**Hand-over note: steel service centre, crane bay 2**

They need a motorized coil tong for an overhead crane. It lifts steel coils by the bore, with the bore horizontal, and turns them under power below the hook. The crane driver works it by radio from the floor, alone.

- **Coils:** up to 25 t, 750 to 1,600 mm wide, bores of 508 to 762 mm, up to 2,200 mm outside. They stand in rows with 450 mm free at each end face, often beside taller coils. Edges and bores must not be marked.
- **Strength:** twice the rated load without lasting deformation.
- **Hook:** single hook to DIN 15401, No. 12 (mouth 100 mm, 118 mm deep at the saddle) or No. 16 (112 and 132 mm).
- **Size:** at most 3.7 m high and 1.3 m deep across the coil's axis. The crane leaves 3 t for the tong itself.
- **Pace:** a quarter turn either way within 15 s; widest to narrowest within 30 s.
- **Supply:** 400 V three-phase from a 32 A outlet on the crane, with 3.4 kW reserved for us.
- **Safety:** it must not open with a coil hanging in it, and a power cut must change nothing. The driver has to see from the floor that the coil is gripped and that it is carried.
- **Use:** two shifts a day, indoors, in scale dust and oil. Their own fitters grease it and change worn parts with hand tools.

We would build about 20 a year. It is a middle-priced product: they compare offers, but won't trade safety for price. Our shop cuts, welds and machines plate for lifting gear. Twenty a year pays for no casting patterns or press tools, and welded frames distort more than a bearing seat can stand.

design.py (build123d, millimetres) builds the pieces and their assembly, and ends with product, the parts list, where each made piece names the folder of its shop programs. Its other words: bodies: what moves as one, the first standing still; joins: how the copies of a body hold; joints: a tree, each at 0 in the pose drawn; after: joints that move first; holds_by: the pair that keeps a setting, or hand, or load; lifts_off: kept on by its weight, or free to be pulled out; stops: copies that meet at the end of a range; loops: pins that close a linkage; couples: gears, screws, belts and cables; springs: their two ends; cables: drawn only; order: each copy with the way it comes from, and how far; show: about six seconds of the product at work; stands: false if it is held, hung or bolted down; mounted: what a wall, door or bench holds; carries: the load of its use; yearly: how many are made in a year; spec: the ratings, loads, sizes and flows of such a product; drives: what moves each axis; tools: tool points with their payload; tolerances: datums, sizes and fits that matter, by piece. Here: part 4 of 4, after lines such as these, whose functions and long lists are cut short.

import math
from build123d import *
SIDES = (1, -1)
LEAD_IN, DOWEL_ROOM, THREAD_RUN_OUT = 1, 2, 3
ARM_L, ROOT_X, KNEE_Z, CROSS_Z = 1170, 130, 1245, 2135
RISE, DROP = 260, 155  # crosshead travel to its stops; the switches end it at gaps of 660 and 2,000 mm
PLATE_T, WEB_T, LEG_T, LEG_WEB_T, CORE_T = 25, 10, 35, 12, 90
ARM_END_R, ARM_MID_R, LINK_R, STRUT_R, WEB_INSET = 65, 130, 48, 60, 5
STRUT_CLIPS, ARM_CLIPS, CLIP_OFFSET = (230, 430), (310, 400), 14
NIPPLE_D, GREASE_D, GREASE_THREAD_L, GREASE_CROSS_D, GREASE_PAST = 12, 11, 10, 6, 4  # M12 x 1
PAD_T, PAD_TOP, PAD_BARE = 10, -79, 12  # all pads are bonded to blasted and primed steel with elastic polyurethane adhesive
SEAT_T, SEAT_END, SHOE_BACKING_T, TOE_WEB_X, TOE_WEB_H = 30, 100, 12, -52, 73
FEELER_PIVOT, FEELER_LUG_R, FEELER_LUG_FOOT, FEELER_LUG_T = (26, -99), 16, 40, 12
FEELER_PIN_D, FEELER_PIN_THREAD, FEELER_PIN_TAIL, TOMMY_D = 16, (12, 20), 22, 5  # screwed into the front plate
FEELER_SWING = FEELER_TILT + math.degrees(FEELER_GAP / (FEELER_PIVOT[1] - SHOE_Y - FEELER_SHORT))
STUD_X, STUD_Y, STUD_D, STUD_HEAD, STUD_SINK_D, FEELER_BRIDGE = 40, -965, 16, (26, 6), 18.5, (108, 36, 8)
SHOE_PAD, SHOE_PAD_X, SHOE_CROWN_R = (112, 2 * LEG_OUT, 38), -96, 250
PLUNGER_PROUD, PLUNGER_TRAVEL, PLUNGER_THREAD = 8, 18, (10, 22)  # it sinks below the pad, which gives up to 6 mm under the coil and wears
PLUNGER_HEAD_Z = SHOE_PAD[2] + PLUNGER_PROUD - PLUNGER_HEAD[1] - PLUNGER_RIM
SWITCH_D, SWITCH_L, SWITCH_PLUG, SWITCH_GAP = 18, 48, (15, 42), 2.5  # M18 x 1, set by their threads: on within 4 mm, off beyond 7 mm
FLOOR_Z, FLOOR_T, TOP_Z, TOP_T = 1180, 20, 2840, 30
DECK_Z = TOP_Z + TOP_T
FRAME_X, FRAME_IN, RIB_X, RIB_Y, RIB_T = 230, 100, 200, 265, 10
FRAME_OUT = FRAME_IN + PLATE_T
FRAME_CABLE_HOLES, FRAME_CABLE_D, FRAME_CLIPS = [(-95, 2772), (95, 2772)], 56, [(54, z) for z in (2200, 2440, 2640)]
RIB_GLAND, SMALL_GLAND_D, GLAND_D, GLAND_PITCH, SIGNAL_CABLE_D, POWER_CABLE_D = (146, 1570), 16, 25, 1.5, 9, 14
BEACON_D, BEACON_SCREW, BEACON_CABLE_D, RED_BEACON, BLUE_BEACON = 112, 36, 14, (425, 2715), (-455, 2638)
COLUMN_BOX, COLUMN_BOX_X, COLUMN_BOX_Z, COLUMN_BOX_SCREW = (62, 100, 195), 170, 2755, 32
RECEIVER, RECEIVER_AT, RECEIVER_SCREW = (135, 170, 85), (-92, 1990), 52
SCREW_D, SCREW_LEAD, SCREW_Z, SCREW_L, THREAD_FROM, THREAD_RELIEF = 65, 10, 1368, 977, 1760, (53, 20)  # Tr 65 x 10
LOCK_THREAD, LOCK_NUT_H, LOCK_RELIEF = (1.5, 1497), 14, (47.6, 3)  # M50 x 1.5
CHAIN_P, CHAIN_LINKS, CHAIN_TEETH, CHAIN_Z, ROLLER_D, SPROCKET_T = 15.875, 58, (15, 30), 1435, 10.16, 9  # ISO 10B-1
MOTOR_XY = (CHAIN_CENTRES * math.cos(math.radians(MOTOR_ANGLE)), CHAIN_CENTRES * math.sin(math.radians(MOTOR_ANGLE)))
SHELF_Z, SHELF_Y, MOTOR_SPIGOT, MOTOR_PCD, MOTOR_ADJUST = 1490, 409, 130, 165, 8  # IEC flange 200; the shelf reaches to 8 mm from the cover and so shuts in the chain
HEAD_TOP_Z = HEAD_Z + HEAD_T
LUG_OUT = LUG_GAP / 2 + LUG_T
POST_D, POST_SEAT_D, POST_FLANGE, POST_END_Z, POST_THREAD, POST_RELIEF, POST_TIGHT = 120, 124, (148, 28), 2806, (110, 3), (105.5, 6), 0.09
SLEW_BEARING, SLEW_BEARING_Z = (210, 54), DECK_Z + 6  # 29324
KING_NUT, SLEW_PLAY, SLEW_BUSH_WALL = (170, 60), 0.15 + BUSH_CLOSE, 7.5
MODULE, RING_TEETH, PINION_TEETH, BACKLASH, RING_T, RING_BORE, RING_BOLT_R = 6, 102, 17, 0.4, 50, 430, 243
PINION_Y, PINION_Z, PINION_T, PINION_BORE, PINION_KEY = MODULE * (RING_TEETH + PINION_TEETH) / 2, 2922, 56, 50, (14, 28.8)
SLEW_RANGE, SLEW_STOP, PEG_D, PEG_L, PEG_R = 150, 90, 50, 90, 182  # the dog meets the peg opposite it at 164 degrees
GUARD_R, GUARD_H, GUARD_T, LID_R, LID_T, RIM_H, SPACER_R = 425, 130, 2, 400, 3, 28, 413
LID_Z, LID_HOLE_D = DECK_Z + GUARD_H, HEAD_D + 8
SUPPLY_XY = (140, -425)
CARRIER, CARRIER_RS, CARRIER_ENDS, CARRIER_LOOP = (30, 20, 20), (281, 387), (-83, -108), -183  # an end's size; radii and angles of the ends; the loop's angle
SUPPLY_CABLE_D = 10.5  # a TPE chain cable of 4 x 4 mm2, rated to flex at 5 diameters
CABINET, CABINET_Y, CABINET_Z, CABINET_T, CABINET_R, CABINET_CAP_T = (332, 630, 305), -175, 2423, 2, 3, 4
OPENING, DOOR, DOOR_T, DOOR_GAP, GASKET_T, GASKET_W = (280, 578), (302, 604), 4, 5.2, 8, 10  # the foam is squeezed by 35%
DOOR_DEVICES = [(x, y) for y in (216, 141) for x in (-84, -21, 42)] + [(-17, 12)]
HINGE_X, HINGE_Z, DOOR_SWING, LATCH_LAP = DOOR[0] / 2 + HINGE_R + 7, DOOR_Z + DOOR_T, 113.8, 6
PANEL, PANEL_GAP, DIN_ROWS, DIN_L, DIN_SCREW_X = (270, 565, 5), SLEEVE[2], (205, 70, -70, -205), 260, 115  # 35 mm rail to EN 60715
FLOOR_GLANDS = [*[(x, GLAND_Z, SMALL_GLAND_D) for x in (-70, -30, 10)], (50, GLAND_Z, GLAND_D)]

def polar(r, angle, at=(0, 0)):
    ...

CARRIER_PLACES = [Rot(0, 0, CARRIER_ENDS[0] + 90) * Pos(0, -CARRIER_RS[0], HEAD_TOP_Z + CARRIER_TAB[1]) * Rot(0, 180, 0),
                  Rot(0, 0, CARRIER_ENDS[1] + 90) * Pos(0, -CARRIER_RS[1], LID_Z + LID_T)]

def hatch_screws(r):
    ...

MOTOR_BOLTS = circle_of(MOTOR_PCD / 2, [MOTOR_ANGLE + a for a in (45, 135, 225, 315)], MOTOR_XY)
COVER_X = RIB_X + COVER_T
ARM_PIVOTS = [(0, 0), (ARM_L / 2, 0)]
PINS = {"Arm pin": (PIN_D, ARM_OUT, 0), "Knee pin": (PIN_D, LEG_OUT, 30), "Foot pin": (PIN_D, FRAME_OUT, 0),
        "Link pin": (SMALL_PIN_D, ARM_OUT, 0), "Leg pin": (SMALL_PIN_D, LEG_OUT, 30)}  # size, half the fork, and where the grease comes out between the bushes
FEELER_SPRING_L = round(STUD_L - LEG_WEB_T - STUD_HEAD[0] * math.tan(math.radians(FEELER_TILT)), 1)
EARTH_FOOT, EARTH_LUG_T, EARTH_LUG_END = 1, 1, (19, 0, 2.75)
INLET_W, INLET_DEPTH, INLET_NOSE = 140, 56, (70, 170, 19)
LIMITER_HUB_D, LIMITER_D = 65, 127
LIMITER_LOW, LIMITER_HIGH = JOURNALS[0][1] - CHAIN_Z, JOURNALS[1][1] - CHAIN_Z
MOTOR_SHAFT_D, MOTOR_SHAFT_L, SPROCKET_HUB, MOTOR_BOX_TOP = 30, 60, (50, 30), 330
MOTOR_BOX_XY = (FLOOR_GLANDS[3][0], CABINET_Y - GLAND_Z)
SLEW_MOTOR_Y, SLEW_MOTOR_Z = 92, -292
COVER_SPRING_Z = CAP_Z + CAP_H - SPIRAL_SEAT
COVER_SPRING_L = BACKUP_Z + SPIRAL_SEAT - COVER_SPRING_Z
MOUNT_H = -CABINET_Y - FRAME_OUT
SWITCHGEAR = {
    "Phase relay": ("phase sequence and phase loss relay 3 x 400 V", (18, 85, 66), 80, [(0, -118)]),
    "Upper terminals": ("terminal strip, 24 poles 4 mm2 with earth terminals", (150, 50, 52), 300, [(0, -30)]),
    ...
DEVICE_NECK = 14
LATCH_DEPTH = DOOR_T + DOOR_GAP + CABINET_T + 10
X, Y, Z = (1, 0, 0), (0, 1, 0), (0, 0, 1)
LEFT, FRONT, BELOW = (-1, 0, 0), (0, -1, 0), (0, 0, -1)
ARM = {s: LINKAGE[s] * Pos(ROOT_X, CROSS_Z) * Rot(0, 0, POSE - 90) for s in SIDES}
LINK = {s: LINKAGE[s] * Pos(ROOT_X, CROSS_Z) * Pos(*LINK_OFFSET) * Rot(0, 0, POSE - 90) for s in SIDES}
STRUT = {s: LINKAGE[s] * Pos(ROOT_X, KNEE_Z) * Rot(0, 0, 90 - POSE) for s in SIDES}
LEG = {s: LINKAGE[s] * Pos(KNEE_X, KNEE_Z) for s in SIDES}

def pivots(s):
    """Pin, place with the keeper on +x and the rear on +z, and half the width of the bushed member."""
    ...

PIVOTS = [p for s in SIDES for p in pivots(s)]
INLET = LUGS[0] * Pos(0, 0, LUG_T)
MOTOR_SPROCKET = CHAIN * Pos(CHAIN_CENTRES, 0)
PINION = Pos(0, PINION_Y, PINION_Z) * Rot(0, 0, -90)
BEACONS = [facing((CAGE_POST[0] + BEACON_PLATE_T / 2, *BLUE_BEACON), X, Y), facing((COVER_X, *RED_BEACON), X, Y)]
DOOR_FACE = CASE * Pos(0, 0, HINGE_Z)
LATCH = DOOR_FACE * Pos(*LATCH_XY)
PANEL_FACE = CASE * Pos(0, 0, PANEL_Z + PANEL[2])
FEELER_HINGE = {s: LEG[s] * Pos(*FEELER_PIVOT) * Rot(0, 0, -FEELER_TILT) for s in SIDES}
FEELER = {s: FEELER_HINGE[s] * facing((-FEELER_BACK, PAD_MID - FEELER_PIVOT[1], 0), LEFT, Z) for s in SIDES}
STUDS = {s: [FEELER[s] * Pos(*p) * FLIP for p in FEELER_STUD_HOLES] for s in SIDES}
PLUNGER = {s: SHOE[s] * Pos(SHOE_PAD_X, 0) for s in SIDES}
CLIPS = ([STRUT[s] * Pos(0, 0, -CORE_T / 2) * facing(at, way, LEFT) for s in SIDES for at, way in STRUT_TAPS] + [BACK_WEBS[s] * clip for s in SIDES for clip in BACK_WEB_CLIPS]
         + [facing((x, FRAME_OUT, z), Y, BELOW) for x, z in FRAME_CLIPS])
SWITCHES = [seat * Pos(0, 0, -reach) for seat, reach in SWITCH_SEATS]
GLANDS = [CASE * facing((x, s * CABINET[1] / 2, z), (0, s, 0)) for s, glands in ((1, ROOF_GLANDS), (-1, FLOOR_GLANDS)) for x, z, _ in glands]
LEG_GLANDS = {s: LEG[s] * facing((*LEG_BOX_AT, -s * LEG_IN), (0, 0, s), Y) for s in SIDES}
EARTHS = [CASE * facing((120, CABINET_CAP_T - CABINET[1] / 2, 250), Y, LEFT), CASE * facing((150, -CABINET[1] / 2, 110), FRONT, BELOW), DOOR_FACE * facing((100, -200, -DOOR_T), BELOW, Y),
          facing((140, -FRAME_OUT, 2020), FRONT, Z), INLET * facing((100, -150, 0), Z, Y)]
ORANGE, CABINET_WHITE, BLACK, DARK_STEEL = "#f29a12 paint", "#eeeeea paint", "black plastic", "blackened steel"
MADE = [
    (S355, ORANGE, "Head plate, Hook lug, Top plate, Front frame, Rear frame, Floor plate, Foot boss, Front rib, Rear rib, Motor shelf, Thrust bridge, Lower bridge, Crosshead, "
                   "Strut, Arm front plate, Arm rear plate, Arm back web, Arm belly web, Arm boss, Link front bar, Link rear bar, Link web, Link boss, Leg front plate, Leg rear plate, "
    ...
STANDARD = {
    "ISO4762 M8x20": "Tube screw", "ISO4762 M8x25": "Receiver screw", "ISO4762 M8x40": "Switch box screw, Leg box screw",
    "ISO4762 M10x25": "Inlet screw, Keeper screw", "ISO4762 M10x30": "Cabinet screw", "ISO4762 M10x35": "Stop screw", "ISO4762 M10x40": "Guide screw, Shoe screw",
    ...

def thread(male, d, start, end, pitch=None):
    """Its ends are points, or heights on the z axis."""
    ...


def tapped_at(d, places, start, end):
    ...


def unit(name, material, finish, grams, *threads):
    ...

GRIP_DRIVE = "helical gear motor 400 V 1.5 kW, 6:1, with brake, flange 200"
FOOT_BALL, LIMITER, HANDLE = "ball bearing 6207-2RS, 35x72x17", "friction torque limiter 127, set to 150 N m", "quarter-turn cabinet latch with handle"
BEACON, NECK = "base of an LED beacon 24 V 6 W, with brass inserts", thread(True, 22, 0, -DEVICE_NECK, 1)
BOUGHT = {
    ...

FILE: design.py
    "Screw key": unit("parallel key DIN 6885 A 12x8x56", "steel", "steel", 40),
    "Limiter hub": unit(LIMITER, "steel", DARK_STEEL, 2500, thread(True, LIMITER_HUB_D, LIMITER_LOW + 3, -SPROCKET_T / 2 - 15, 2)),
    "Limiter spring pack": unit("disc spring, lining and nut for friction torque limiter 127", "steel", DARK_STEEL, 1400, thread(False, LIMITER_HUB_D, -SPROCKET_T / 2 - 36, -SPROCKET_T / 2 - 20, 2)),
    "Screw sprocket": unit("plate sprocket 10B-1, 30 teeth", "steel", "steel", 1000),
    "Motor sprocket": unit("sprocket 10B-1, 15 teeth, keyed bore 30", "steel", "steel", 500, thread(False, 8, (0, -SPROCKET_HUB[0] / 2, SPROCKET_HUB[1] - 10), (0, -MOTOR_SHAFT_D / 2, SPROCKET_HUB[1] - 10))),
    "Chain": unit("roller chain ISO 10B-1, 58 links", "steel", DARK_STEEL, 870),
    "Foot bearing inner ring": unit(FOOT_BALL, "steel", "steel", 170),
    "Foot bearing outer ring": unit(FOOT_BALL, "steel", "steel", 120),
    "Grip gearmotor": unit(GRIP_DRIVE, "cast iron", "#23272a paint", 36000, *tapped_at(10, [(x - MOTOR_XY[0], y - MOTOR_XY[1]) for x, y in MOTOR_BOLTS], 0, 18)),
    "Grip gearmotor shaft": unit(GRIP_DRIVE, "steel", "steel", 700),
    "Spiral cover": unit("telescopic spiral spring cover 75-650-75", "spring steel", DARK_STEEL, 900),
    "Large shim": unit("shim ring DIN 988, 80x100x1", "steel", "steel", 22),
    "Foot shim": unit("shim ring DIN 988, 80x100x2", "steel", "steel", 44),
    "Small shim": unit("shim ring DIN 988, 60x75x1", "steel", "steel", 12),
    "Cable clip": unit("P-clip for 10 mm cable", "steel", "zinc steel", 8),
    "Grease nipple": unit("flush grease nipple M12x1", "steel", "zinc steel", 9, thread(True, NIPPLE_D, 0, -7, 1)),
    "Leg terminal box": unit("terminal box IP66, 84x76x84, 24 V", "PC", BLACK, 260),
    "Rubber mount": unit("rubber mount 50x50, M10 stud and socket", "steel", "black rubber", 190, thread(True, 10, 0, -20), thread(False, 10, MOUNT_H, MOUNT_H - 14)),
    "Spacer sleeve": unit("spacer sleeve 10.5x20x10", "steel", "zinc steel", 18),
    "DIN rail": unit("top-hat rail EN 60715, 35x7.5x260", "steel", "zinc steel", 90),
    "Beacon grommet": unit("cable grommet 14", "rubber NBR", "black rubber", 2),
    "Hinge pin half": unit("weld-on lift-off hinge 60, pin half", "steel", CABINET_WHITE, 24),
    "Hinge socket half": unit("weld-on lift-off hinge 60, socket half", "steel", CABINET_WHITE, 15),
    "White lamp": unit("pilot lamp head 22 mm, 24 V 0.5 W, white", "PC", "white plastic", 15, NECK),
    "Amber lamp": unit("pilot lamp head 22 mm, 24 V 0.5 W, amber", "PC", "#9a8660 plastic", 15, NECK),
    "Push button": unit("push button head 22 mm", "PA6", "#18241e plastic", 15, NECK),
    "Stop button": unit("emergency stop head 22 mm", "PA6", "#58101c plastic", 25, NECK),
    "Key switch": unit("key switch head 22 mm", "brass", "#505050 plastic", 45, NECK),
    "Contact block": unit("22 mm contact and lamp block 24 V 3 A, with ring nut", "PA6", "grey plastic", 35, thread(False, 22, 0, -DEVICE_NECK, 1)),
    "Latch body": unit(HANDLE, "zinc", "chrome", 90, thread(True, 22, 0, 1 - LATCH_DEPTH, 1)),
    "Latch handle": unit(HANDLE, "zinc", "#505050 paint", 90, thread(False, 6, -LATCH_DEPTH - 3, 11 - LATCH_DEPTH)),
    "Latch nut": unit("thin nut M22x1", "steel", "zinc steel", 10, thread(False, 22, 0, 5, 1)),
    "Latch cam": unit("latch cam 45, square 8", "steel", "zinc steel", 25),
    **{name: unit(text, "PA6", "grey plastic", grams) for name, (text, _, grams, _) in SWITCHGEAR.items()},
}

PIECES = {name: {"folder": name.lower().replace(" ", "_"), "material": material, "finish": finish} for material, finish, names in MADE for name in names.split(", ")}
PIECES |= {name: {"bought": size} for size, names in STANDARD.items() for name in names.split(", ")} | BOUGHT
for name in ("Pad screw", "Stud screw", "Cover screw", "Leg box screw"):
    PIECES[name]["finish"] = DARK_STEEL
PIECES["King post"]["threads"] = [thread(True, POST_THREAD[0], 0, SLEW_BEARING_Z - POST_END_Z - POST_RELIEF[1], POST_THREAD[1])]
PIECES["Feeler pin"]["threads"] = [thread(True, FEELER_PIN_THREAD[0], -FEELER_PIN_THREAD[1], -THREAD_RUN_OUT)]
PIECES["Leg front plate"]["threads"] = tapped_at(FEELER_PIN_THREAD[0], [FEELER_PIVOT], 0, LEG_T)
PIECES["King nut"]["threads"] = [thread(False, POST_THREAD[0], 0, KING_NUT[1], POST_THREAD[1])]

# ---------------------------------------------------------------- bodies, joins and order of assembly

HAND = {1: "right", -1: "left"}
BODIES, JOINS = {"head": []}, []


def some(name, *numbers):
    return [f"{name}-{n}" for n in numbers]


def first(name, count, skip=0):
    return some(name, *range(skip + 1, skip + count + 1))


def of_side(name, s, count=1):
    return first(name, count, count * (s < 0))


def put(body, copies, way=None, travel=None, join=None, to=(), **how):
    """A step of the order. Its copies belong to that body, and are joined to those named in to."""
    copies = [copies] if isinstance(copies, str) else copies
    if body:
        BODIES.setdefault(body, []).extend(copies)
    JOINS.extend([copy, other, join] for copy in copies for other in ([to] if isinstance(to, str) else to))
    return {"put": copies, **({"from": [round(v, 5) for v in way], "travel": travel} if way else {}), **how}


def group(name, steps, way=None, travel=None, **how):
    return [{"group": name, "steps": steps}, put(None, "@" + name, way, travel, **how)]


def at(place, *offset):
    return [round(v, 3) for v in (place * Pos(*offset)).position]


def heading(place, way):
    return [b - a for a, b in zip(place.position, (place * Pos(*way)).position)]


def switches(body, numbers, way=None, travel=None, **how):
    return [put(body, some("Proximity switch", *numbers), way, travel, **how), put(body, some("Switch nut", *numbers), way, travel, **how)]


def earth(body, n):
    way = heading(EARTHS[n - 1], Z)
    return [put(body, f"Earth lug-{n}", way, 15), put(body, f"Earth nut-{n}", way, 15)]


def clip_on(body, numbers, travel):
    way = heading(CLIPS[numbers[0] - 1], Z)
    return [put(body, some("Cable clip", *numbers), way, travel), put(body, some("Clip screw", *numbers), way, travel)]


def column_weldment():
    c = "column"
    rear = [put(c, "Rear frame-1"), put(c, some("Foot boss", 3, 4), FRONT, 60, "weld", "Rear frame-1"), put(c, first("Rear rib", 2), Y, 60, "weld", "Rear frame-1")]
    front = [put(c, "Front frame-1"), put(c, some("Foot boss", 1, 2), Y, 60, "weld", "Front frame-1"), put(c, first("Front rib", 2), FRONT, 60, "weld", "Front frame-1"),
             put(c, "Motor shelf-1", FRONT, 200, "weld", ["Front frame-1", *first("Front rib", 2)]), put(c, "Earth stud-4", FRONT, 150, "weld", "Front frame-1")]
    uprights = ["Front frame-1", "Rear frame-1", *first("Front rib", 2), *first("Rear rib", 2)]
    return [*group("rear frame", rear), put(c, "Floor plate-1", BELOW, 50, "weld", uprights), *group("front frame", front, FRONT, 300),
            put(c, "Top plate-1", Z, 50, "weld", uprights), put(c, "Lower slew bush-1", Z, 40, "press", "Top plate-1")]


def grip_unit():
    """Screw, bridges, crosshead and rails are put together on the bench."""
    c, x = "column", "crosshead"
    helix = {"lead": SCREW_LEAD, "at": [0, 0, 0]}
    screw = [put("screw", "Lead screw-1"), put(x, "Backup nut-1", Z, 430, **helix), put(x, "Drive nut-1", Z, 400, **helix), put(c, "Spiral cover-1", BELOW, 620)]
    crosshead, rails = [put(x, "Crosshead-1"), put(x, first("Nut dowel", 2), BELOW, 25, "press", "Crosshead-1")], []
    for s in SIDES:
        for k, way in enumerate((Y, FRONT)):
            crosshead += [put(x, [of_side("Large bush", s, 8)[k], of_side("Small bush", s, 4)[k]], way, 50, "press", "Crosshead-1"),
                          put(x, [of_side("Large shim", s, 6)[k], of_side("Small shim", s, 4)[k]], way, 50)]
    for s, way in zip(SIDES, (Y, FRONT)):
        crosshead += [put(x, of_side("Guide dowel", s, 4), way, 30, "press", "Crosshead-1"), put(x, of_side("Guide", s, 2), way, 40), put(x, of_side("Guide screw", s, 4), way, 55)]
        stops, screws = of_side("Rail stop", s, 2), of_side("Stop screw", s, 4)
        rails += group(f"{'rear' if s > 0 else 'front'} rail", [put(c, of_side("Guide rail", s)), put(c, stops[0], Z, 10), put(c, screws[:2], Z, 45), put(c, stops[1], BELOW, 10), put(c, screws[2:], BELOW, 45)], way, 50)
    BODIES["screw"] += ["Thrust bearing inner ring-1", "Foot bearing inner ring-1"]
    BODIES[c] += ["Thrust bearing outer ring-1", "Foot bearing outer ring-1"]
    JOINS.append(["Foot bearing inner ring-1", "Lead screw-1", "press"])
    return [put(c, "Thrust bridge-1"), put(c, "Bridge seal-1", BELOW, 25, "press", "Thrust bridge-1"), put(None, ["Thrust bearing inner ring-1", "Thrust bearing outer ring-1"], Z, 70),
            *group("thrust cap", [put(c, "Thrust cap-1"), put(c, "Lip seal-1", Z, 20, "press", "Thrust cap-1"), put(c, "Grease nipple-14", X, 15)], Z, 40),
            put(c, first("Cap screw", 4), Z, 90), *group("screw", screw, Z, 260), put("screw", "Screw lock nut-1", BELOW, 140), put("screw", "Screw key-1", X, 20),
            *group("limiter", [put("screw", "Limiter hub-1"), put("screw", "Screw sprocket-1", BELOW, 60), put("screw", "Limiter spring pack-1", BELOW, 55)], BELOW, 120),
            put(None, ["Foot bearing inner ring-1", "Foot bearing outer ring-1"], BELOW, 25), put(c, "Lower bridge-1", BELOW, 30),
            *group("crosshead", crosshead, Z, 330), *[put(x, of_side("Nut shim", s), (s, 0, 0), 40) for s in SIDES], put(x, first("Nut bolt", 4), BELOW, 145), *rails,
            put(x, "Dust tube-1", Z, 20), put(x, first("Tube screw", 2), Z, 30), put(x, "Grease nipple-15", Z, 15)]


def grip_drive():
    """The unit slides in between the frames, and is shimmed, screwed and dowelled from outside."""
    c = "column"
    steps = [*group("grip unit", grip_unit(), X, 620), put(c, first("Bridge shim", 4) + first("Rail shim", 2), X, 300)]
    for s, way, frame in zip(SIDES, (Y, FRONT), ("Rear frame-1", "Front frame-1")):
        steps += [put(c, of_side("Bridge screw", s, 4) + of_side("Rail screw", s, 4), way, 60), put(c, of_side("Bridge dowel", s, 4) + of_side("Rail dowel", s, 3), way, 55, "press", frame)]
    return [*steps, *switches(c, (5, 6), Y, 65), *clip_on(c, (9, 10, 11), 520)]


def grip_motor():
    """With lower cover and cage off, motor and chain come out under the cabinet."""
    c = "column"
    BODIES[c].append("Grip gearmotor-1")
    BODIES["grip motor"] = ["Grip gearmotor shaft-1"]
    guards = [step for s in SIDES for step in (put(c, of_side("Chain guard", s), path=[[15 * s, 0, 0], [0, 0, 200], [140 * s, 0, 0], [0, 400, 0]]), put(c, of_side("Guard screw", s, 4), (s, 0, 0), 160))]
    return [put(None, ["Grip gearmotor-1", "Grip gearmotor shaft-1"], path=[[0, 0, 5], [0, -330, 0]]), put(c, first("Motor washer", 4), BELOW, 15), put(c, first("Grip motor bolt", 4), BELOW, 35),
            put("grip motor", "Motor sprocket-1", BELOW, 50), put("grip motor", "Sprocket screw-1", heading(MOTOR_SPROCKET, FRONT), 320), put(c, "Chain-1", in_place="opened"), *guards]


def slewing_head():
    c, h, p = "column", "head", "slew pinion"
    housing = [put(c, "Slew housing-1"), put(c, "Upper slew bush-1", Z, 45, "press", "Slew housing-1"), put(c, "Face seal-1", Z, 10, "glue", "Slew housing-1")]
    head = [put(h, "Head plate-1"), put(h, first("Hook lug", 2), Z, 30, "weld", "Head plate-1"), put(h, "Earth stud-5", X, 20, "weld", "Hook lug-1"), put(h, "King post-1", Z, 520, "press", "Head plate-1"),
            put(h, first("Ring dowel", 2), BELOW, 40, "press", "Head plate-1"), put(h, "Ring gear-1", BELOW, 180), put(h, first("Ring bolt", 8), BELOW, 100),
            put(h, "Stop peg-1", BELOW, 100), put(h, "Dog bolt-1", Z, 95), *group("slew housing", housing, BELOW, 180),
            put(None, ["Slew bearing shaft ring-1", "Slew bearing housing ring-1"], BELOW, 130), put(h, "King nut-1", BELOW, 80),
            put(h, "Grease nipple-13", BELOW, 25), put(h, "Locking bar-1", BELOW, 20), put(h, first("King nut screw", 2), BELOW, 45)]
    guard = [put(c, "Slew guard-1"), *[put(c, f"Clinch nut-{n + 1}", heading(p, BELOW), 10, "press", "Slew guard-1") for n, p in enumerate(hatch_screws(GUARD_R))]]
    lid = [put(c, "Guard lid-1"), put(c, "Lid rim-1", Z, 10, "weld", "Guard lid-1"), put(c, some("Clinch nut", 5, 6), BELOW, 10, "press", "Guard lid-1")]
    BODIES[h].append("Slew bearing shaft ring-1")
    BODIES[c] += ["Slew bearing housing ring-1", "Slew gearmotor-1"]
    BODIES[p] = ["Slew gearmotor shaft-1"]
    return [put(c, "Stop peg-2", Z, 20), put(c, "Peg bolt-1", BELOW, 75), put(c, "Supply gland-2", Z, 15),
            put(None, ["Slew gearmotor-1", "Slew gearmotor shaft-1"], path=[[0, 0, -145], [0, 350, 0]]), put(c, first("Slew motor screw", 4), Z, 60),
            put(p, "Slew pinion-1", Z, 65), put(p, "Pinion washer-1", Z, 15), put(p, "Pinion bolt-1", Z, 55),
            *group("head", head, Z, 220), *[put(c, of_side("Housing bolt", s, 3), path=[[0, 0, -90], [180 * s, 0, 0]]) for s in SIDES],
            *switches(c, [1], path=[[0, 0, -560], [0, 450, 0]]), *switches(c, [2], path=[[0, 0, -100], [0, -450, 0]]), *switches(c, (3, 4), BELOW, 65),
            put(c, first("Lid spacer", 6), Z, 25), *group("guard", guard, Z, 460), *group("lid", lid, Z, 340), put(c, first("Lid screw", 6), Z, 20),
            put(c, "Guard hatch-1", Y, 40), *[put(c, f"Hatch screw-{n + 1}", heading(p, Z), 20) for n, p in enumerate(hatch_screws(GUARD_R))],
            put(h, "Carrier end-1", Z, 30), put(h, first("Carrier screw", 2), Z, 20), put(c, "Carrier end-2", Z, 35), put(c, first("Carrier screw", 2, 2), Z, 35),
            put(h, "Hook pin-1", LEFT, 310), put(h, "Keeper-13", path=[[0, 0, -15], [-30, 0, 0]]), put(h, first("Keeper screw", 2, 24), LEFT, 35),
            put(h, "Supply inlet-1", X, 40), put(h, first("Inlet screw", 2), X, 120), *earth(h, 5)]


def pin_up(s, k, body):
    """Pivot k of that side: pin, keeper and nipple go in at the rear."""
    pin, place, _ = pivots(s)[k]
    n = k + 6 * (s < 0)
    number = sum(name == pin for name, *_ in PIVOTS[:n + 1])
    return [put(body, f"{pin}-{number}", Y, 2 * PINS[pin][1] + 30), put(body, f"Keeper-{n + 1}", heading(place, X), 20),
            put(body, first("Keeper screw", 2, 2 * n), Y, 40), put(body, f"Grease nipple-{n + 1}", Y, 15)]


def linkage(s):
    strut, arm, link = (f"{HAND[s]} {name}" for name in ("strut", "arm", "link"))
    one = lambda name: of_side(name, s)[0]
    large, small, out = of_side("Large bush", s, 8), of_side("Small bush", s, 4), heading(ARM[s], Y)
    back = [-v for v in out]
    shims = lambda body, copies: [put(body, copy, way, 10) for copy, way in zip(copies, (Y, FRONT))]  # grease holds them on the flanges
    plates, bars = [one("Arm rear plate"), one("Arm front plate")], [one("Link rear bar"), one("Link front bar")]
    return [*group(strut, [put(strut, one("Strut")), put(strut, large[2::4], Y, 50, "press", one("Strut")), put(strut, large[3::4], FRONT, 50, "press", one("Strut")),
                           *shims(strut, of_side("Large shim", s, 6)[2:4]), *shims(strut, of_side("Foot shim", s, 2)), *clip_on(strut, (2 - s, 3 - s), 25)], (s, 0, 0), 300), *pin_up(s, 3, "column"),
            *group(arm, [put(arm, plates[0]), put(arm, one("Arm boss"), FRONT, 30, "weld", plates), put(arm, plates[1], FRONT, 30),
                         put(arm, one("Arm back web"), out, 40, "weld", plates), put(arm, one("Arm belly web"), back, 40, "weld", plates),
                         put(arm, large[4], Y, 50, "press", [plates[0], one("Arm boss")]), put(arm, large[5], FRONT, 50, "press", [plates[1], one("Arm boss")]),
                         *shims(arm, of_side("Large shim", s, 6)[4:]), *clip_on(arm, (6 - s, 7 - s), 260)], out, 450), *pin_up(s, 0, arm), *pin_up(s, 1, arm),
            *group(link, [put(link, bars[0]), put(link, one("Link boss"), FRONT, 30, "weld", bars), put(link, bars[1], FRONT, 30),
                          put(link, of_side("Link web", s, 2)[0], out, 40, "weld", bars), put(link, of_side("Link web", s, 2)[1], back, 40, "weld", bars),
                          put(link, small[2], Y, 50, "press", [bars[0], one("Link boss")]), put(link, small[3], FRONT, 50, "press", [bars[1], one("Link boss")]),
                          *shims(link, of_side("Small shim", s, 4)[2:])], out, 150), *pin_up(s, 4, link)]

def leg(s):
    body, feeler, plunger = (f"{HAND[s]} {name}" for name in ("leg", "feeler", "plunger"))
    one = lambda name: of_side(name, s)[0]
    plates, out, inward = [one("Leg rear plate"), one("Leg front plate")], (s, 0, 0), (-s, 0, 0)
    behind, before = heading(FEELER[s], BELOW), heading(FEELER[s], Z)
    shoe = [put(body, one("Shoe backing")), put(body, one("Shoe pad"), Z, 10, "glue", one("Shoe backing"))]
    flap = [put(feeler, one("Feeler plate")), put(feeler, of_side("Feeler lug", s, 2), behind, 10, "weld", one("Feeler plate")), put(feeler, one("Feeler pad"), before, 10, "glue", one("Feeler plate"))]
    bridge = [put(feeler, one("Feeler bridge")), *switches(feeler, [8 - s], behind, 95)]
    back = [put(body, one("Outer backing")), put(body, one("Outer pad"), out, 10, "glue", one("Outer backing"))]
    steps = [put(body, plates[0]), put(body, one("Inner web"), FRONT, 30, "weld", plates), put(body, plates[1], FRONT, 30), put(body, one("Shoe seat"), inward, 270, "weld", [*plates, one("Inner web")]),
             put(body, one("Toe web"), BELOW, 110, "weld", [*plates, one("Shoe seat")]), put(body, one("Outer web"), out, 30, "weld", plates),
             *switches(body, [9 - s], path=[[0, 0, 135], [180 * s, 0, 0]]), put(body, one("Leg gland"), path=[[0, -65, 0], [80 * s, 0, 0]]),
             put(feeler, of_side("Feeler stud", s, 2), behind, 250), put(feeler, of_side("Feeler spring", s, 2), before, 60), *group(feeler, flap, before, 200), put(body, one("Feeler pin"), Y, 250),
             *group(f"{feeler} bridge", bridge, behind, 200), put(feeler, of_side("Stud screw", s, 2), before, 100),
             put(body, one("Plunger bush"), BELOW, 110, "press", one("Shoe seat")), *group(f"{HAND[s]} shoe", shoe, Z, 40), put(body, of_side("Shoe screw", s, 4), BELOW, 100),
             put(plunger, one("Plunger flag"), inward, 250), put(body, one("Plunger spring"), Z, 60), put(plunger, one("Load plunger"), Z, 115), put(plunger, one("Plunger nut"), BELOW, 90),
             put(body, one("Front pad"), FRONT, 20, "glue", plates[1]), put(body, f"{HAND[s].title()} rear pad-1", Y, 30, "glue", plates[0]),
             *group(f"{HAND[s]} outer pad", back, out, 20), put(body, of_side("Pad screw", s, 6), out, 30),
             put(body, first("Spacer sleeve", 2, 5 - s), Y, 20), put(body, one("Leg terminal box"), Y, 20), put(body, of_side("Leg box screw", s, 2), Y, 115)]
    return [*group(body, steps, out, 260), *pin_up(s, 2, body), *pin_up(s, 5, body)]


def cabinet():
    c, d = "column", "door"
    box = [put(c, "Cabinet shell-1"), put(c, "Cabinet roof-1", Z, 20, "weld", "Cabinet shell-1"), put(c, "Cabinet floor-1", BELOW, 20, "weld", "Cabinet shell-1"),
           put(c, "Cabinet front-1", LEFT, 360, "weld", ["Cabinet shell-1", "Cabinet roof-1", "Cabinet floor-1"]), put(c, first("Hinge pin half", 2), FRONT, 20, "weld", "Cabinet front-1"),
           put(c, "Earth stud-1", path=[[0, 0, 30], [0, -80, 0]], join="weld", to="Cabinet floor-1"), put(c, "Earth stud-2", BELOW, 15, "weld", "Cabinet floor-1"),
           put(c, ["Power gland-1", "Supply gland-1", *first("Signal gland", 2)], Z, 15), put(c, ["Power gland-2", *first("Signal gland", 3, 2)], BELOW, 15), put(c, "Beacon grommet-1", X, 15, "snap", "Cabinet shell-1")]
    panel = [put(c, "Mounting panel-1"), put(c, first("DIN rail", 4), FRONT, 15), put(c, first("DIN rail screw", 8), FRONT, 20)]
    devices = [(row, x, f"{name}-{n + 1}") for name, (*_, places) in SWITCHGEAR.items() for n, (row, x) in enumerate(places)]
    panel += [put(c, copy, FRONT, 20, "snap", f"DIN rail-{row + 1}") for row, _, copy in sorted(devices)]
    heads = [*first("White lamp", 2), *first("Push button", 2), "Stop button-1", "Amber lamp-1", "Key switch-1"]
    door = [put(d, "Cabinet door-1"), put(d, first("Hinge socket half", 2), X, 15, "weld", "Cabinet door-1"), put(d, "Earth stud-3", Y, 15, "weld", "Cabinet door-1"), *earth(d, 3), put(d, "Door gasket-1", Y, 10, "glue", "Cabinet door-1"),
            put(d, heads, FRONT, 25), put(d, first("Contact block", 7), Y, 25), put(None, ["Latch body-1", "Latch handle-1"], FRONT, 30), put(d, "Latch nut-1", Y, 25)]
    BODIES[d].append("Latch body-1")
    BODIES["latch"] = ["Latch handle-1"]
    door += [put("latch", "Latch cam-1", Y, 15), put("latch", "Latch screw-1", Y, 20)]
    return [put(c, first("Rubber mount", 4), FRONT, 30), *group("cabinet", box, FRONT, 120), put(c, first("Spacer sleeve", 4), FRONT, 320), *group("panel", panel, FRONT, 320),
            put(c, first("Cabinet screw", 4), FRONT, 330), *earth(c, 1), *earth(c, 2), *earth(c, 4), *group("door", door, path=[[0, 0, 19], [LATCH_LAP + 0.5, 0, 0], [0, -70, 0]])]


def guard_cage():
    c = "column"
    cage = [put(c, "Cage frame-1"), put(c, first("Cage post", 2), Z, 20, "weld", first("Cage frame", 2)), put(c, "Cage frame-2", Z, 20), put(c, first("Cage foot", 2), Y, 50, "weld", first("Cage frame", 2))]
    cage += [put(c, of_side("Cage rail", s), (s, 0, 0), 40, "weld", of_side("Cage post", s) + of_side("Cage foot", s)) for s in SIDES]
    cage += [put(c, "Beacon plate-1", X, 30, "weld", "Cage post-1"), put(c, "Beacon base-1", X, 30), put(c, "Blue lens-1", X, 20), put(c, first("Beacon screw", 2), LEFT, 25)]
    return [*group("cage", cage, FRONT, 300), put(c, first("Cage screw", 3), X, 25), put(c, first("Cage screw", 3, 3), LEFT, 25)]


def fittings():
    c = "column"
    return [put(c, "Switch box-1", X, 110), put(c, first("Switch box screw", 2), path=[[0, 50, 0], [0, 0, -450], [0, 150, 0]]),
            put(c, first("Frame grommet", 2), Y, 40, "snap", "Rear frame-1"), put(c, first("Frame grommet", 2, 2), FRONT, 40, "snap", "Front frame-1"),
            put(c, "Signal gland-6", X, 15), put(c, "Signal gland-7", LEFT, 15), put(c, "Radio receiver-1", FRONT, 160), put(c, first("Receiver screw", 2), FRONT, 110)]


def covers():
    c = "column"
    cover = [put(c, "Lower cover-1"), put(c, ["Capacity plate-1", "Data plate-1"], FRONT, 10, "glue", "Lower cover-1"), put(c, "Oiling plug-1", FRONT, 15, "snap", "Lower cover-1")]
    hood = [put(c, "Motor hood-1"), put(c, "Beacon base-2", X, 20), put(c, "Red lens-1", X, 20), put(c, first("Beacon screw", 2, 2), LEFT, 25)]
    return [*group("lower cover", cover, FRONT, 270), *group("hood", hood, Y, 350), put(c, first("Cover screw", 4) + first("Cover screw", 6, 8), X, 20),
            put(c, first("Cover screw", 4, 4) + first("Cover screw", 6, 14), LEFT, 20), put(c, "Bumper pad-1", BELOW, 20, "glue", "Floor plate-1")]


ORDER = [*column_weldment(), *grip_drive(), *slewing_head(), *[step for s in SIDES for step in linkage(s) + leg(s)], *fittings(), *cabinet(), *grip_motor(), *guard_cage(), *covers()]


def side_joints(s):
    hand, pivot = HAND[s], lambda name, on, place: {"name": f"{HAND[s]} {name}", "type": "hinge", "on": on, "moves": f"{HAND[s]} {name}", "at": at(place), "axis": [0, s, 0]}
    return [pivot("arm", "crosshead", ARM[s]), pivot("strut", "column", STRUT[s]), pivot("link", "crosshead", LINK[s]), pivot("leg", f"{hand} arm", LEG[s]),
            {"name": f"{hand} feeler", "type": "hinge", "on": f"{hand} leg", "moves": f"{hand} feeler", "at": at(FEELER_HINGE[s]), "axis": [0, -s, 0], "range": [0, FEELER_SWING]},
            {"name": f"{hand} plunger", "type": "slide", "on": f"{hand} leg", "moves": f"{hand} plunger", "at": at(PLUNGER[s]), "axis": BELOW, "range": [0, PLUNGER_TRAVEL]}]


def side_stops(s):
    one = lambda name: of_side(name, s, 2 if name == "Feeler stud" else 1)[0]
    return [{"joint": f"{HAND[s]} {joint}", "at": end, "between": [one(a), one(b)]} for joint, end, a, b in (
        ("feeler", 0, "Feeler stud", "Inner web"), ("feeler", FEELER_SWING, "Feeler plate", "Leg front plate"),
        ("plunger", 0, "Plunger flag", "Plunger bush"), ("plunger", PLUNGER_TRAVEL, "Load plunger", "Plunger bush"))]


def side_springs(s):
    feeler, plunger, body = (f"{HAND[s]} {name}" for name in ("feeler", "plunger", "leg"))
    return [*[{"copy": copy, "from": [feeler, at(stud)], "to": [body, at(stud, 0, 0, FEELER_SPRING_L)]} for copy, stud in zip(of_side("Feeler spring", s, 2), STUDS[s])],
            {"copy": of_side("Plunger spring", s)[0], "from": [body, at(PLUNGER[s], 0, 0, -SHOE_BACKING_T)], "to": [plunger, at(PLUNGER[s], 0, 0, PLUNGER_HEAD_Z)]}]



def cable(d, *runs, finish="black rubber"):
    """Each run is a body and its points; the cable heads from neighbour to neighbour."""
    points = [(body, Vector(p)) for body, *places in runs for p in places]
    unit_to = lambda a, b: (points[b][1] - points[a][1]).normalized()
    way = lambda k: (unit_to(max(k - 1, 0), max(k, 1)) + unit_to(min(k, len(points) - 2), min(k + 1, len(points) - 1))).normalized()
    return {"d": d, "finish": finish, "through": [[body, [round(v, 1) for v in p], [round(v, 3) for v in way(k)]] for k, (body, p) in enumerate(points)]}


def terminal(name, copy=0, dx=0, end=0):
    """A point on a device in the cabinet: its front, or with end = 1 or -1 its upper or lower terminals."""
    _, (w, h, depth), _, places = SWITCHGEAR[name]
    row, x = places[copy]
    return at(PANEL_FACE, x + dx, DIN_ROWS[row] + end * h / 2, 35 if end else depth)


def through_gland(n, name, dx, copy=0):
    """From a device's front, out through a gland of the cabinet."""
    end = terminal(name, copy, dx)
    return [end, [end[0], end[1] - 25, end[2]], at(GLANDS[n], 0, 0, -30), at(GLANDS[n]), at(GLANDS[n], 0, 0, 30)]


def panel_wire(d, a, b):
    """Between the fronts of two devices, each given as for terminal(), in a bow before the panel."""
    ends = [terminal(*a), terminal(*b)]
    bow = [[x, at(PANEL_FACE, 0, 0, 135 + 2 * d)[1], z] for x, _, z in ends]
    middle = [(p + q) / 2 for p, q in zip(*bow)]
    return cable(d, ("column", ends[0], bow[0], [middle[0], middle[1] - 15, middle[2]], bow[1], ends[1]), finish="grey plastic")


PANEL_WIRES = [
    # 400 V and 24 V
    (7, ("Upper terminals", 0, 45), ("Breaker", 0, 0)), (6, ("Breaker", 0, 15), ("Main contactor", 0, 12)), (4, ("Breaker", 0, -15), ("Power supply", 0, -15)), (4, ("Breaker", 0, -22), ("Phase relay", 0, 5)),
    (3, ("Power supply", 0, 15), ("Control breaker", 0, 0)), (3, ("Power supply", 0, 0), ("Upper terminals", 0, -65)), (3, ("Control breaker", 0, 5), ("Safety relay", 0, 8)),
    (3, ("Control breaker", 0, -5), ("Controller", 0, 58)), (3, ("Control breaker", 0, -2), ("Interlock relays", 0, 14)),
    # The stop circuit: the receiver's two channels, reset and state, the main contactor's coil through the phase relay, and its feedback contact
    (4, ("Lower terminals", 0, -52), ("Safety relay", 0, -4)), (3, ("Controller", 0, 48), ("Safety relay", 0, -8)), (3, ("Safety relay", 0, 0), ("Phase relay", 0, -5)),
    (3, ("Phase relay", 0, 0), ("Main contactor", 0, -16)), (3, ("Main contactor", 0, -8), ("Safety relay", 0, -2)),
    # Switches and commands
    (7, ("Upper terminals", 0, 20), ("Controller", 0, -20)), (7, ("Lower terminals", 0, -20), ("Controller", 0, -40)), (5, ("Controller", 0, 35), ("Interlock relays", 0, -14)),
    (4, ("Upper terminals", 0, 30), ("Interlock relays", 0, -6)), (4, ("Lower terminals", 0, 0), ("Interlock relays", 0, 0)),
    # Each motor: its power, its brake, and its coils through the overload relay's contact
    *[wire for n, terminals in enumerate(("Lower terminals", "Upper terminals")) for wire in (
        (6, ("Main contactor", 0, 0), ("Reversing contactor", n, 0)), (6, ("Reversing contactor", n, -15), ("Overload relay", n, -10)), (6, ("Overload relay", n, 10), (terminals, 0, 60 - 120 * n)),
        (3, ("Reversing contactor", n, -30), ("Brake rectifier", n, -5)), (3, ("Brake rectifier", n, 5), (terminals, 0, 40 - 90 * n)),
        (3, ("Interlock relays", 0, 7), ("Reversing contactor", n, 25)), (3, ("Reversing contactor", n, 36), ("Overload relay", n, 18)), (3, ("Overload relay", n, -18), ("Lower terminals", 0, -64)))],
    (3, ("Lower terminals", 0, -68), ("Power supply", 0, 7)),
]


def door_wires():
    """Two loops at the hinge: the stop button's two channels to the safety relay, and the rest from the controller, then from block to block."""
    back = lambda n, more=0: at(DOOR_FACE, *DOOR_DEVICES[n], -DOOR_T - 45 - more)
    middle = lambda a, b: [(p + q) / 2 for p, q in zip(back(a, 25), back(b, 25))]
    loop = lambda up: [("column", at(PANEL_FACE, 60, 40 + up, 185), at(PANEL_FACE, 110, up - 60, 215)), ("door", at(DOOR_FACE, 105, up - 40, -50))]
    chain = (6, 5, 4, 3, 0, 1)
    return [cable(7, ("column", terminal("Controller", dx=10)), *loop(0), ("door", back(6, 30), back(6)), finish="grey plastic"),
            cable(5, ("column", terminal("Safety relay", dx=4)), *loop(40), ("door", at(DOOR_FACE, 90, 150, -70), back(2, 25), back(2)), finish="grey plastic"),
            *[cable(4, ("door", back(a), middle(a, b), back(b)), finish="grey plastic") for a, b in zip(chain, chain[1:])]]


def through_frames(s, dx, dz, way=1):
    x, z = FRAME_CABLE_HOLES[s > 0]
    return [(x + dx, way * y, z + dz) for y in (-FRAME_OUT - 20, -FRAME_IN + 15, FRAME_IN - 15, FRAME_OUT + 20)]


def switch_plug(n):
    return [at(SWITCHES[n], 0, 0, SWITCH_L + SWITCH_PLUG[1] + more) for more in (0, 12)]


def in_clip(n, shift=0):
    return at(CLIPS[n - 1], 0, shift - CLIP_OFFSET, 8)


def into_box(s, up, aside):
    return [at(LEG_GLANDS[s], up, aside, z) for z in (55, 30, 0, -LEG_T - PAD_T)]


def leg_cable(s):
    hand, y, z = HAND[s], -RIB_GLAND[0], RIB_GLAND[1]
    x = FLOOR_GLANDS[1 + (s > 0)][0]
    down = [(x, MOTOR_BOX_XY[1], 2020), (x - 45, -340, 1870), (x - 50, -215, 1680), (s * 60 - 30, y - 4, z + 12), (s * 140, y, z)]
    drop = [(s * RIB_X, y, z), (s * (RIB_X + 25), y, z), (s * (RIB_X + 56), y, z - 35), (s * (RIB_X + 30), y, z - 115), (s * (RIB_X + 24), y + 26, z - 170), (s * (RIB_X + 15), y + 60, z - 170)]
    # It leaves the strut's first clip in a bow that stands clear of the strut's edge
    on_strut = [at(STRUT[s], STRUT_CLIPS[0] - 45, STRUT_R + 6, s * (CORE_T / 2 + 10))] + [at(STRUT[s], along, STRUT_R + 8, 0) for along in (*STRUT_CLIPS, ARM_L / 2 - 20)] + [at(STRUT[s], *polar(STRUT_R + 16, a, ARM_PIVOTS[1]), 0) for a in (65, 35)]
    # A bight hangs in the arm, and is drawn up as the strut turns under it
    free = [at(ARM[s], ARM_L / 2 + along, up, 0) for along, up in ((-12, 80), (50, 62), (95, -10), (150, -62), (205, -20), (250, 58), (460, 52), (540, 75))]
    in_arm = [*free[:-2], in_clip(6 - s), in_clip(7 - s), *free[-2:]]
    in_leg = [at(LEG[s], 72, 25, 0), at(LEG[s], 84, -110, s * 10), at(LEG[s], 90, -230, s * 30), at(LEG[s], 128, -262, s * 45), at(LEG[s], 160, -215, s * 15), *into_box(s, 3.5, 0)]
    return cable(SIGNAL_CABLE_D, ("column", *through_gland(5 + (s > 0), "Lower terminals", x), *down, *drop), (f"{hand} strut", *on_strut), (f"{hand} arm", *in_arm), (f"{hand} leg", *in_leg))


def leg_switch_cables(s):
    n, body = 7 - s, f"{HAND[s]} leg"
    up = lambda k: [at(LEG[s], 160 + 12 * k, -800, 0), at(LEG[s], 170 + 12 * k, -290, s * 15), *into_box(s, -4.2, -3.2 * k * s)]
    return [cable(5, (f"{HAND[s]} feeler", *switch_plug(n)), (body, at(LEG[s], 178, STUD_Y + 45, 0), *up(-1))),
            cable(5, (body, *switch_plug(n + 1), at(LEG[s], 130, STUD_Y - 55, 30), at(LEG[s], 185, STUD_Y, 30), *up(1)))]


def column_switch_cables():
    """To the sockets in the switch box's inner face."""
    inner = COLUMN_BOX_X - COLUMN_BOX[0] / 2
    socket = lambda y, z: [(inner - 15, y, z), (inner, y, z)]
    cables = []
    for n, s in zip((0, 1), SIDES):
        plug, hole = switch_plug(n), through_frames(1, -8, 14, -s)[:2]
        cables.append(cable(5, ("column", *plug, (15, plug[1][1], plug[1][2] - 18), (hole[0][0] - 15, hole[0][1] + 20 * s, hole[0][2] - 8), *hole, *socket(60 * s, hole[0][2]))))
    for n, s in zip((2, 3), SIDES):
        plug, z = switch_plug(n), COLUMN_BOX_Z - 5
        cables.append(cable(5, ("column", *plug, (plug[1][0] + 35, 76 * s, z), (0, 76 * s, z), *socket(76 * s, z - 10))))
    for n, dx in ((4, 13), (5, 0)):
        back, start = through_frames(1, dx, -14, -1)[:2], switch_plug(n)
        clips = [in_clip(k, 2.6 if dx else -2.6) for k in ((9, 10, 11) if dx else ())]
        rise = [(start[1][0] + 12, start[1][1] + 10, start[1][2] + 30), *clips, *[(back[0][0] - 8, FRAME_OUT + 32, back[0][2] - 45)] * bool(dx)]
        cables.append(cable(5, ("column", *start, *rise, *back, *socket(20 + 2 * dx, back[0][2] + 4))))
    return cables


def roof_cable(n, dx, s, shift):
    x, y = at(GLANDS[n])[:2]
    return [*through_gland(n, "Upper terminals", dx), (x, y + 40, TOP_Z - 32), (x + (s * 95 - x) * 0.7, y + 150, TOP_Z - 45), *through_frames(s, shift, 0)]


def supply_cables():
    """From the inlet to the head's carrier end, round the energy chain's loop, and over the lid's rim to the cabinet."""
    (inner, outer), (start, end), (x, y) = CARRIER_RS, CARRIER_ENDS, SUPPLY_XY
    z, bend = LID_Z + LID_T + CARRIER[2] / 2 + 1, (outer - inner) / 2
    through = lambda k: [at(CARRIER_PLACES[k], s * CARRIER[0] / 2, 0, CARRIER[2] / 2 + 1) for s in (-1, 1)]
    arc = lambda r, a, b: [(*polar(r, a + (b - a) * k / 5), z) for k in range(1, 6)]
    lead = [(LUG_OUT + 35, -INLET_W / 2, HEAD_TOP_Z + 65), (LUG_OUT + 35, -INLET_W / 2 - 40, HEAD_TOP_Z + 58), (*polar(inner - 15, -48), HEAD_TOP_Z + 28), (*polar(inner, start + 16), z + 8)]
    loop = [(*polar(bend, CARRIER_LOOP - a, polar(inner + bend, CARRIER_LOOP)), z) for a in (135, 90, 45, 0)]
    arch = [(*polar(outer, end + 9), z + 10), (*polar(outer + 8, end + 21), z + 52), (x - 20, y + 14, z + 36), (x, y, DECK_Z + 90), (x, y, DECK_Z)]
    return [cable(SUPPLY_CABLE_D, ("head", *lead, *through(0))),
            cable(CARRIER[1] - 1, ("head", through(0)[1], *arc(inner, start, CARRIER_LOOP)), ("column", *loop, *arc(outer, CARRIER_LOOP, end)[:-1], through(1)[0]), finish=BLACK),
            cable(SUPPLY_CABLE_D, ("column", *through(1), *arch, *through_gland(3, "Upper terminals", 66)[::-1]))]


def earth_wires():
    lug = lambda n: [at(EARTHS[n - 1], EARTH_LUG_END[0] + more, 0, EARTH_FOOT + EARTH_LUG_END[2] + more / 4) for more in (20, 0)]
    rail = lambda dx: [terminal("Lower terminals", dx=dx), at(PANEL_FACE, dx, DIN_ROWS[3], 100)]
    runs = [[("column", *rail(20), at(PANEL_FACE, 75, -260, 170), *lug(1))],
            [("column", *rail(30), at(PANEL_FACE, 110, -230, 170), at(PANEL_FACE, 120, -140, 215)), ("door", at(DOOR_FACE, 102, -125, -35), *lug(3))],
            [("column", *lug(2)[::-1], (145, -175, 2085), *lug(4))],
            [("head", *lug(5)[::-1], at(INLET, 88, -92, 16), at(INLET, INLET_W / 2, -88, 20))]]
    return [cable(4, *run, finish="#7cb518 plastic") for run in runs]


# Rails: 400 V three-phase from the crane's 32 A outlet, by the inlet and the energy chain (4 x 4 mm2) to the breaker, C16, and the main contactor;
#   24 V, 5 A, from the power supply through the control breaker, C4; 180 V, 1 A for each brake, from its rectifier, which breaks on the DC side.
# Earth: from the inlet to the head's stud, and to the earth terminals, which bond rails and panel; from there to both motors,
#   to the studs of door and cabinet, and across the rubber mounts to the column's stud.
# Grip motor (3.5 A) and its brake: reversing contactor 1, overload relay 1 and rectifier 1, by the orange conduit, 7 x 1.5 mm2.
# Slew motor (2.7 A) and its brake: reversing contactor 2, overload relay 2 and rectifier 2, by a cable of 7 x 1.5 mm2.
# Each pair of coils is fed by the controller through the interlock relays, and returns to 0 V through its overload relay's break contact.
# The controller takes 19 inputs (10 switches, 4 radio commands, 2 buttons, the key, the safety relay's state and the receiver's reset)
#   and drives 10 outputs (4 coils, 3 lamps, 2 beacons and the safety relay's reset).
# Four slew switches and two stroke switches: to the switch box, then by the trunk to the upper terminals.
#   The slew stops at 90 degrees, and goes on to its end switch when the command is given again.
# Feeler and load switch of each leg: to its terminal box, then by the leg cable to the lower terminals. They are on at rest, so a broken
#   wire reads as pressed. Both feelers pressed end the closing; a load on either shoe blocks opening.
# The four end switches and the two load switches also work the six interlock relays, which break the coils whatever the controller does.
# The stop button, by its own cable, and the receiver's stop relay, by the lower terminals, lie in both channels of the safety relay.
#   It feeds the main contactor's coil through the phase relay, so a stop or a wrong phase sequence cuts both motors and applies both brakes.
CABLES = [
    *supply_cables(),
    cable(POWER_CABLE_D, ("column", *through_gland(7, "Lower terminals", 50))),
    cable(34, ("column", at(GLANDS[7], 0, 0, 30), (*MOTOR_BOX_XY, SHELF_Z + MOTOR_BOX_TOP)), finish=ORANGE),
    cable(POWER_CABLE_D, ("column", *roof_cable(0, -40, -1, -6), (-85, 215, 2690), (-40, 255, 2580), (-20, 300, TOP_Z + SLEW_MOTOR_Z), (-20, PINION_Y + SLEW_MOTOR_Y - 120, TOP_Z + SLEW_MOTOR_Z))),
    cable(SIGNAL_CABLE_D, ("column", *roof_cable(1, 10, 1, -12), (130, 260, 2745), (140, RED_BEACON[0] - 30, RED_BEACON[1]), (RIB_X - 20, *RED_BEACON), (COVER_X, *RED_BEACON))),
    cable(SIGNAL_CABLE_D, ("column", *roof_cable(2, 55, 1, 8)[:-2], (COLUMN_BOX_X - 45, -45, FRAME_CABLE_HOLES[1][1]), (COLUMN_BOX_X - COLUMN_BOX[0] / 2, -40, FRAME_CABLE_HOLES[1][1]))),
    cable(SIGNAL_CABLE_D, ("column", *through_gland(4, "Lower terminals", -60), (-80, -340, 2010), (RECEIVER_AT[0], -260, RECEIVER_AT[1]), (RECEIVER_AT[0], -FRAME_OUT - RECEIVER[2], RECEIVER_AT[1]))),
    cable(7, ("column", at(BEACONS[0]), (CABINET[0] / 2 - 25, *BLUE_BEACON), (90, -400, 2560), (25, -310, terminal("Controller")[2]), terminal("Controller", dx=22))),
    *[leg_cable(s) for s in SIDES], *[c for s in SIDES for c in leg_switch_cables(s)], *column_switch_cables(),
    *[panel_wire(*wire) for wire in PANEL_WIRES], *door_wires(), *earth_wires(),
]

product = {
    "name": "Motorized 25 t coil tong with link arms and slewing head",
    "yearly": 20,
    "pieces": PIECES,
    "bodies": BODIES,
    "joins": JOINS,
    # The drive nut, centred on a mandrel, and the guides are bolted to the crosshead; the dowels' seats are then reamed through both, and the pieces are match-marked.
    # So is the ring gear to the head plate, once its teeth run true to the king post's seat
    "tolerances": {"together": [["Crosshead", "Drive nut"], ["Crosshead", "Guide"], ["Head plate", "Ring gear"]]},
    "joints": [
        {"name": "slew", "type": "hinge", "on": "head", "moves": "column", "at": [0, 0, SLEW_BEARING_Z], "axis": Z, "range": [-SLEW_RANGE, SLEW_RANGE]},
        {"name": "slew pinion", "type": "hinge", "on": "column", "moves": "slew pinion", "at": at(PINION), "axis": Z},
        {"name": "grip", "type": "slide", "on": "column", "moves": "crosshead", "at": [0, 0, CROSS_Z], "axis": Z, "range": [-DROP, RISE]},
        {"name": "screw", "type": "hinge", "on": "column", "moves": "screw", "at": [0, 0, LOCK_THREAD[1]], "axis": Z},
        {"name": "grip motor", "type": "hinge", "on": "column", "moves": "grip motor", "at": [*MOTOR_XY, SHELF_Z], "axis": Z},
        *[joint for s in SIDES for joint in side_joints(s)],
        {"name": "door", "type": "hinge", "on": "column", "moves": "door", "at": at(DOOR_FACE, HINGE_X, 0, 0), "axis": Z, "range": [0, DOOR_SWING], "after": {"latch": 90}, "lifts_off": True,
         "holds_by": ["Latch cam-1", "Cabinet front-1"]},
        {"name": "latch", "type": "hinge", "on": "door", "moves": "latch", "at": at(LATCH), "axis": FRONT, "range": [0, 90], "holds_by": ["Latch handle-1", "Latch body-1"]},
    ],
    "loops": [loop for s in SIDES for loop in (
        {"between": [f"{HAND[s]} strut", f"{HAND[s]} arm"], "at": at(ARM[s], ARM_L / 2, 0, 0), "axis": Y},
        {"between": [f"{HAND[s]} link", f"{HAND[s]} leg"], "at": at(LINK[s], ARM_L, 0, 0), "axis": Y})],
    "couples": [
        {"follows": "slew pinion", "drive": "slew", "ratio": RING_TEETH / PINION_TEETH, "between": ["Slew pinion-1", "Ring gear-1"]},
        {"follows": "screw", "drive": "grip", "ratio": -360 / SCREW_LEAD, "between": ["Lead screw-1", "Drive nut-1"]},
        {"follows": "grip motor", "drive": "screw", "between": ["Motor sprocket-1", "Screw sprocket-1"], "belt": "Chain-1"},
    ],
    "stops": [{"joint": "grip", "at": RISE, "between": ["Guide-2", "Rail stop-1"]}, {"joint": "grip", "at": -DROP, "between": ["Guide-1", "Rail stop-2"]},
              {"joint": "door", "at": DOOR_SWING, "between": ["Cabinet door-1", "Cage post-1"]},
              *[stop for s in SIDES for stop in side_stops(s)]],
    "springs": [{"copy": "Spiral cover-1", "from": ["column", [0, 0, COVER_SPRING_Z]], "to": ["crosshead", [0, 0, COVER_SPRING_Z + COVER_SPRING_L]]}, *[spring for s in SIDES for spring in side_springs(s)]],
    "drives": [
        {"joint": "slew", "by": ["Slew gearmotor-1", "Slew gearmotor shaft-1"], "rated": 3500, "peak": 5000, "speed": 9, "brake": True},
        {"joint": "grip", "by": ["Grip gearmotor-1", "Grip gearmotor shaft-1"], "rated": 22000, "peak": 30000, "speed": 20, "brake": True},
    ],
    "tools": [{"on": of_side("Shoe pad", s)[0], "at": at(PLUNGER[s], 0, 0, SHOE_PAD[2]), "payload_kg": 12500} for s in SIDES],
    "carries": [{"on": first("Shoe pad", 2), "newtons": 245000}],
    "cables": CABLES,
    "order": ORDER,
    "show": [{"move": {"grip": -DROP}, "seconds": 1}, {"move": {"grip": RISE}, "seconds": 1.6}, {"light": True, "seconds": 0.3},
             {"move": {"slew": SLEW_STOP}, "seconds": 1.2}, {"move": {"slew": -SLEW_STOP}, "seconds": 1.8}, {"move": {"slew": 0, "grip": 0}, "seconds": 1.3}],
    "stands": False,
    "mounted": ["Hook pin-1"],
    "spec": {"size": [2245, 1150, 3310], "grams": 2500000, "volts": 400, "watts": 3400},
}
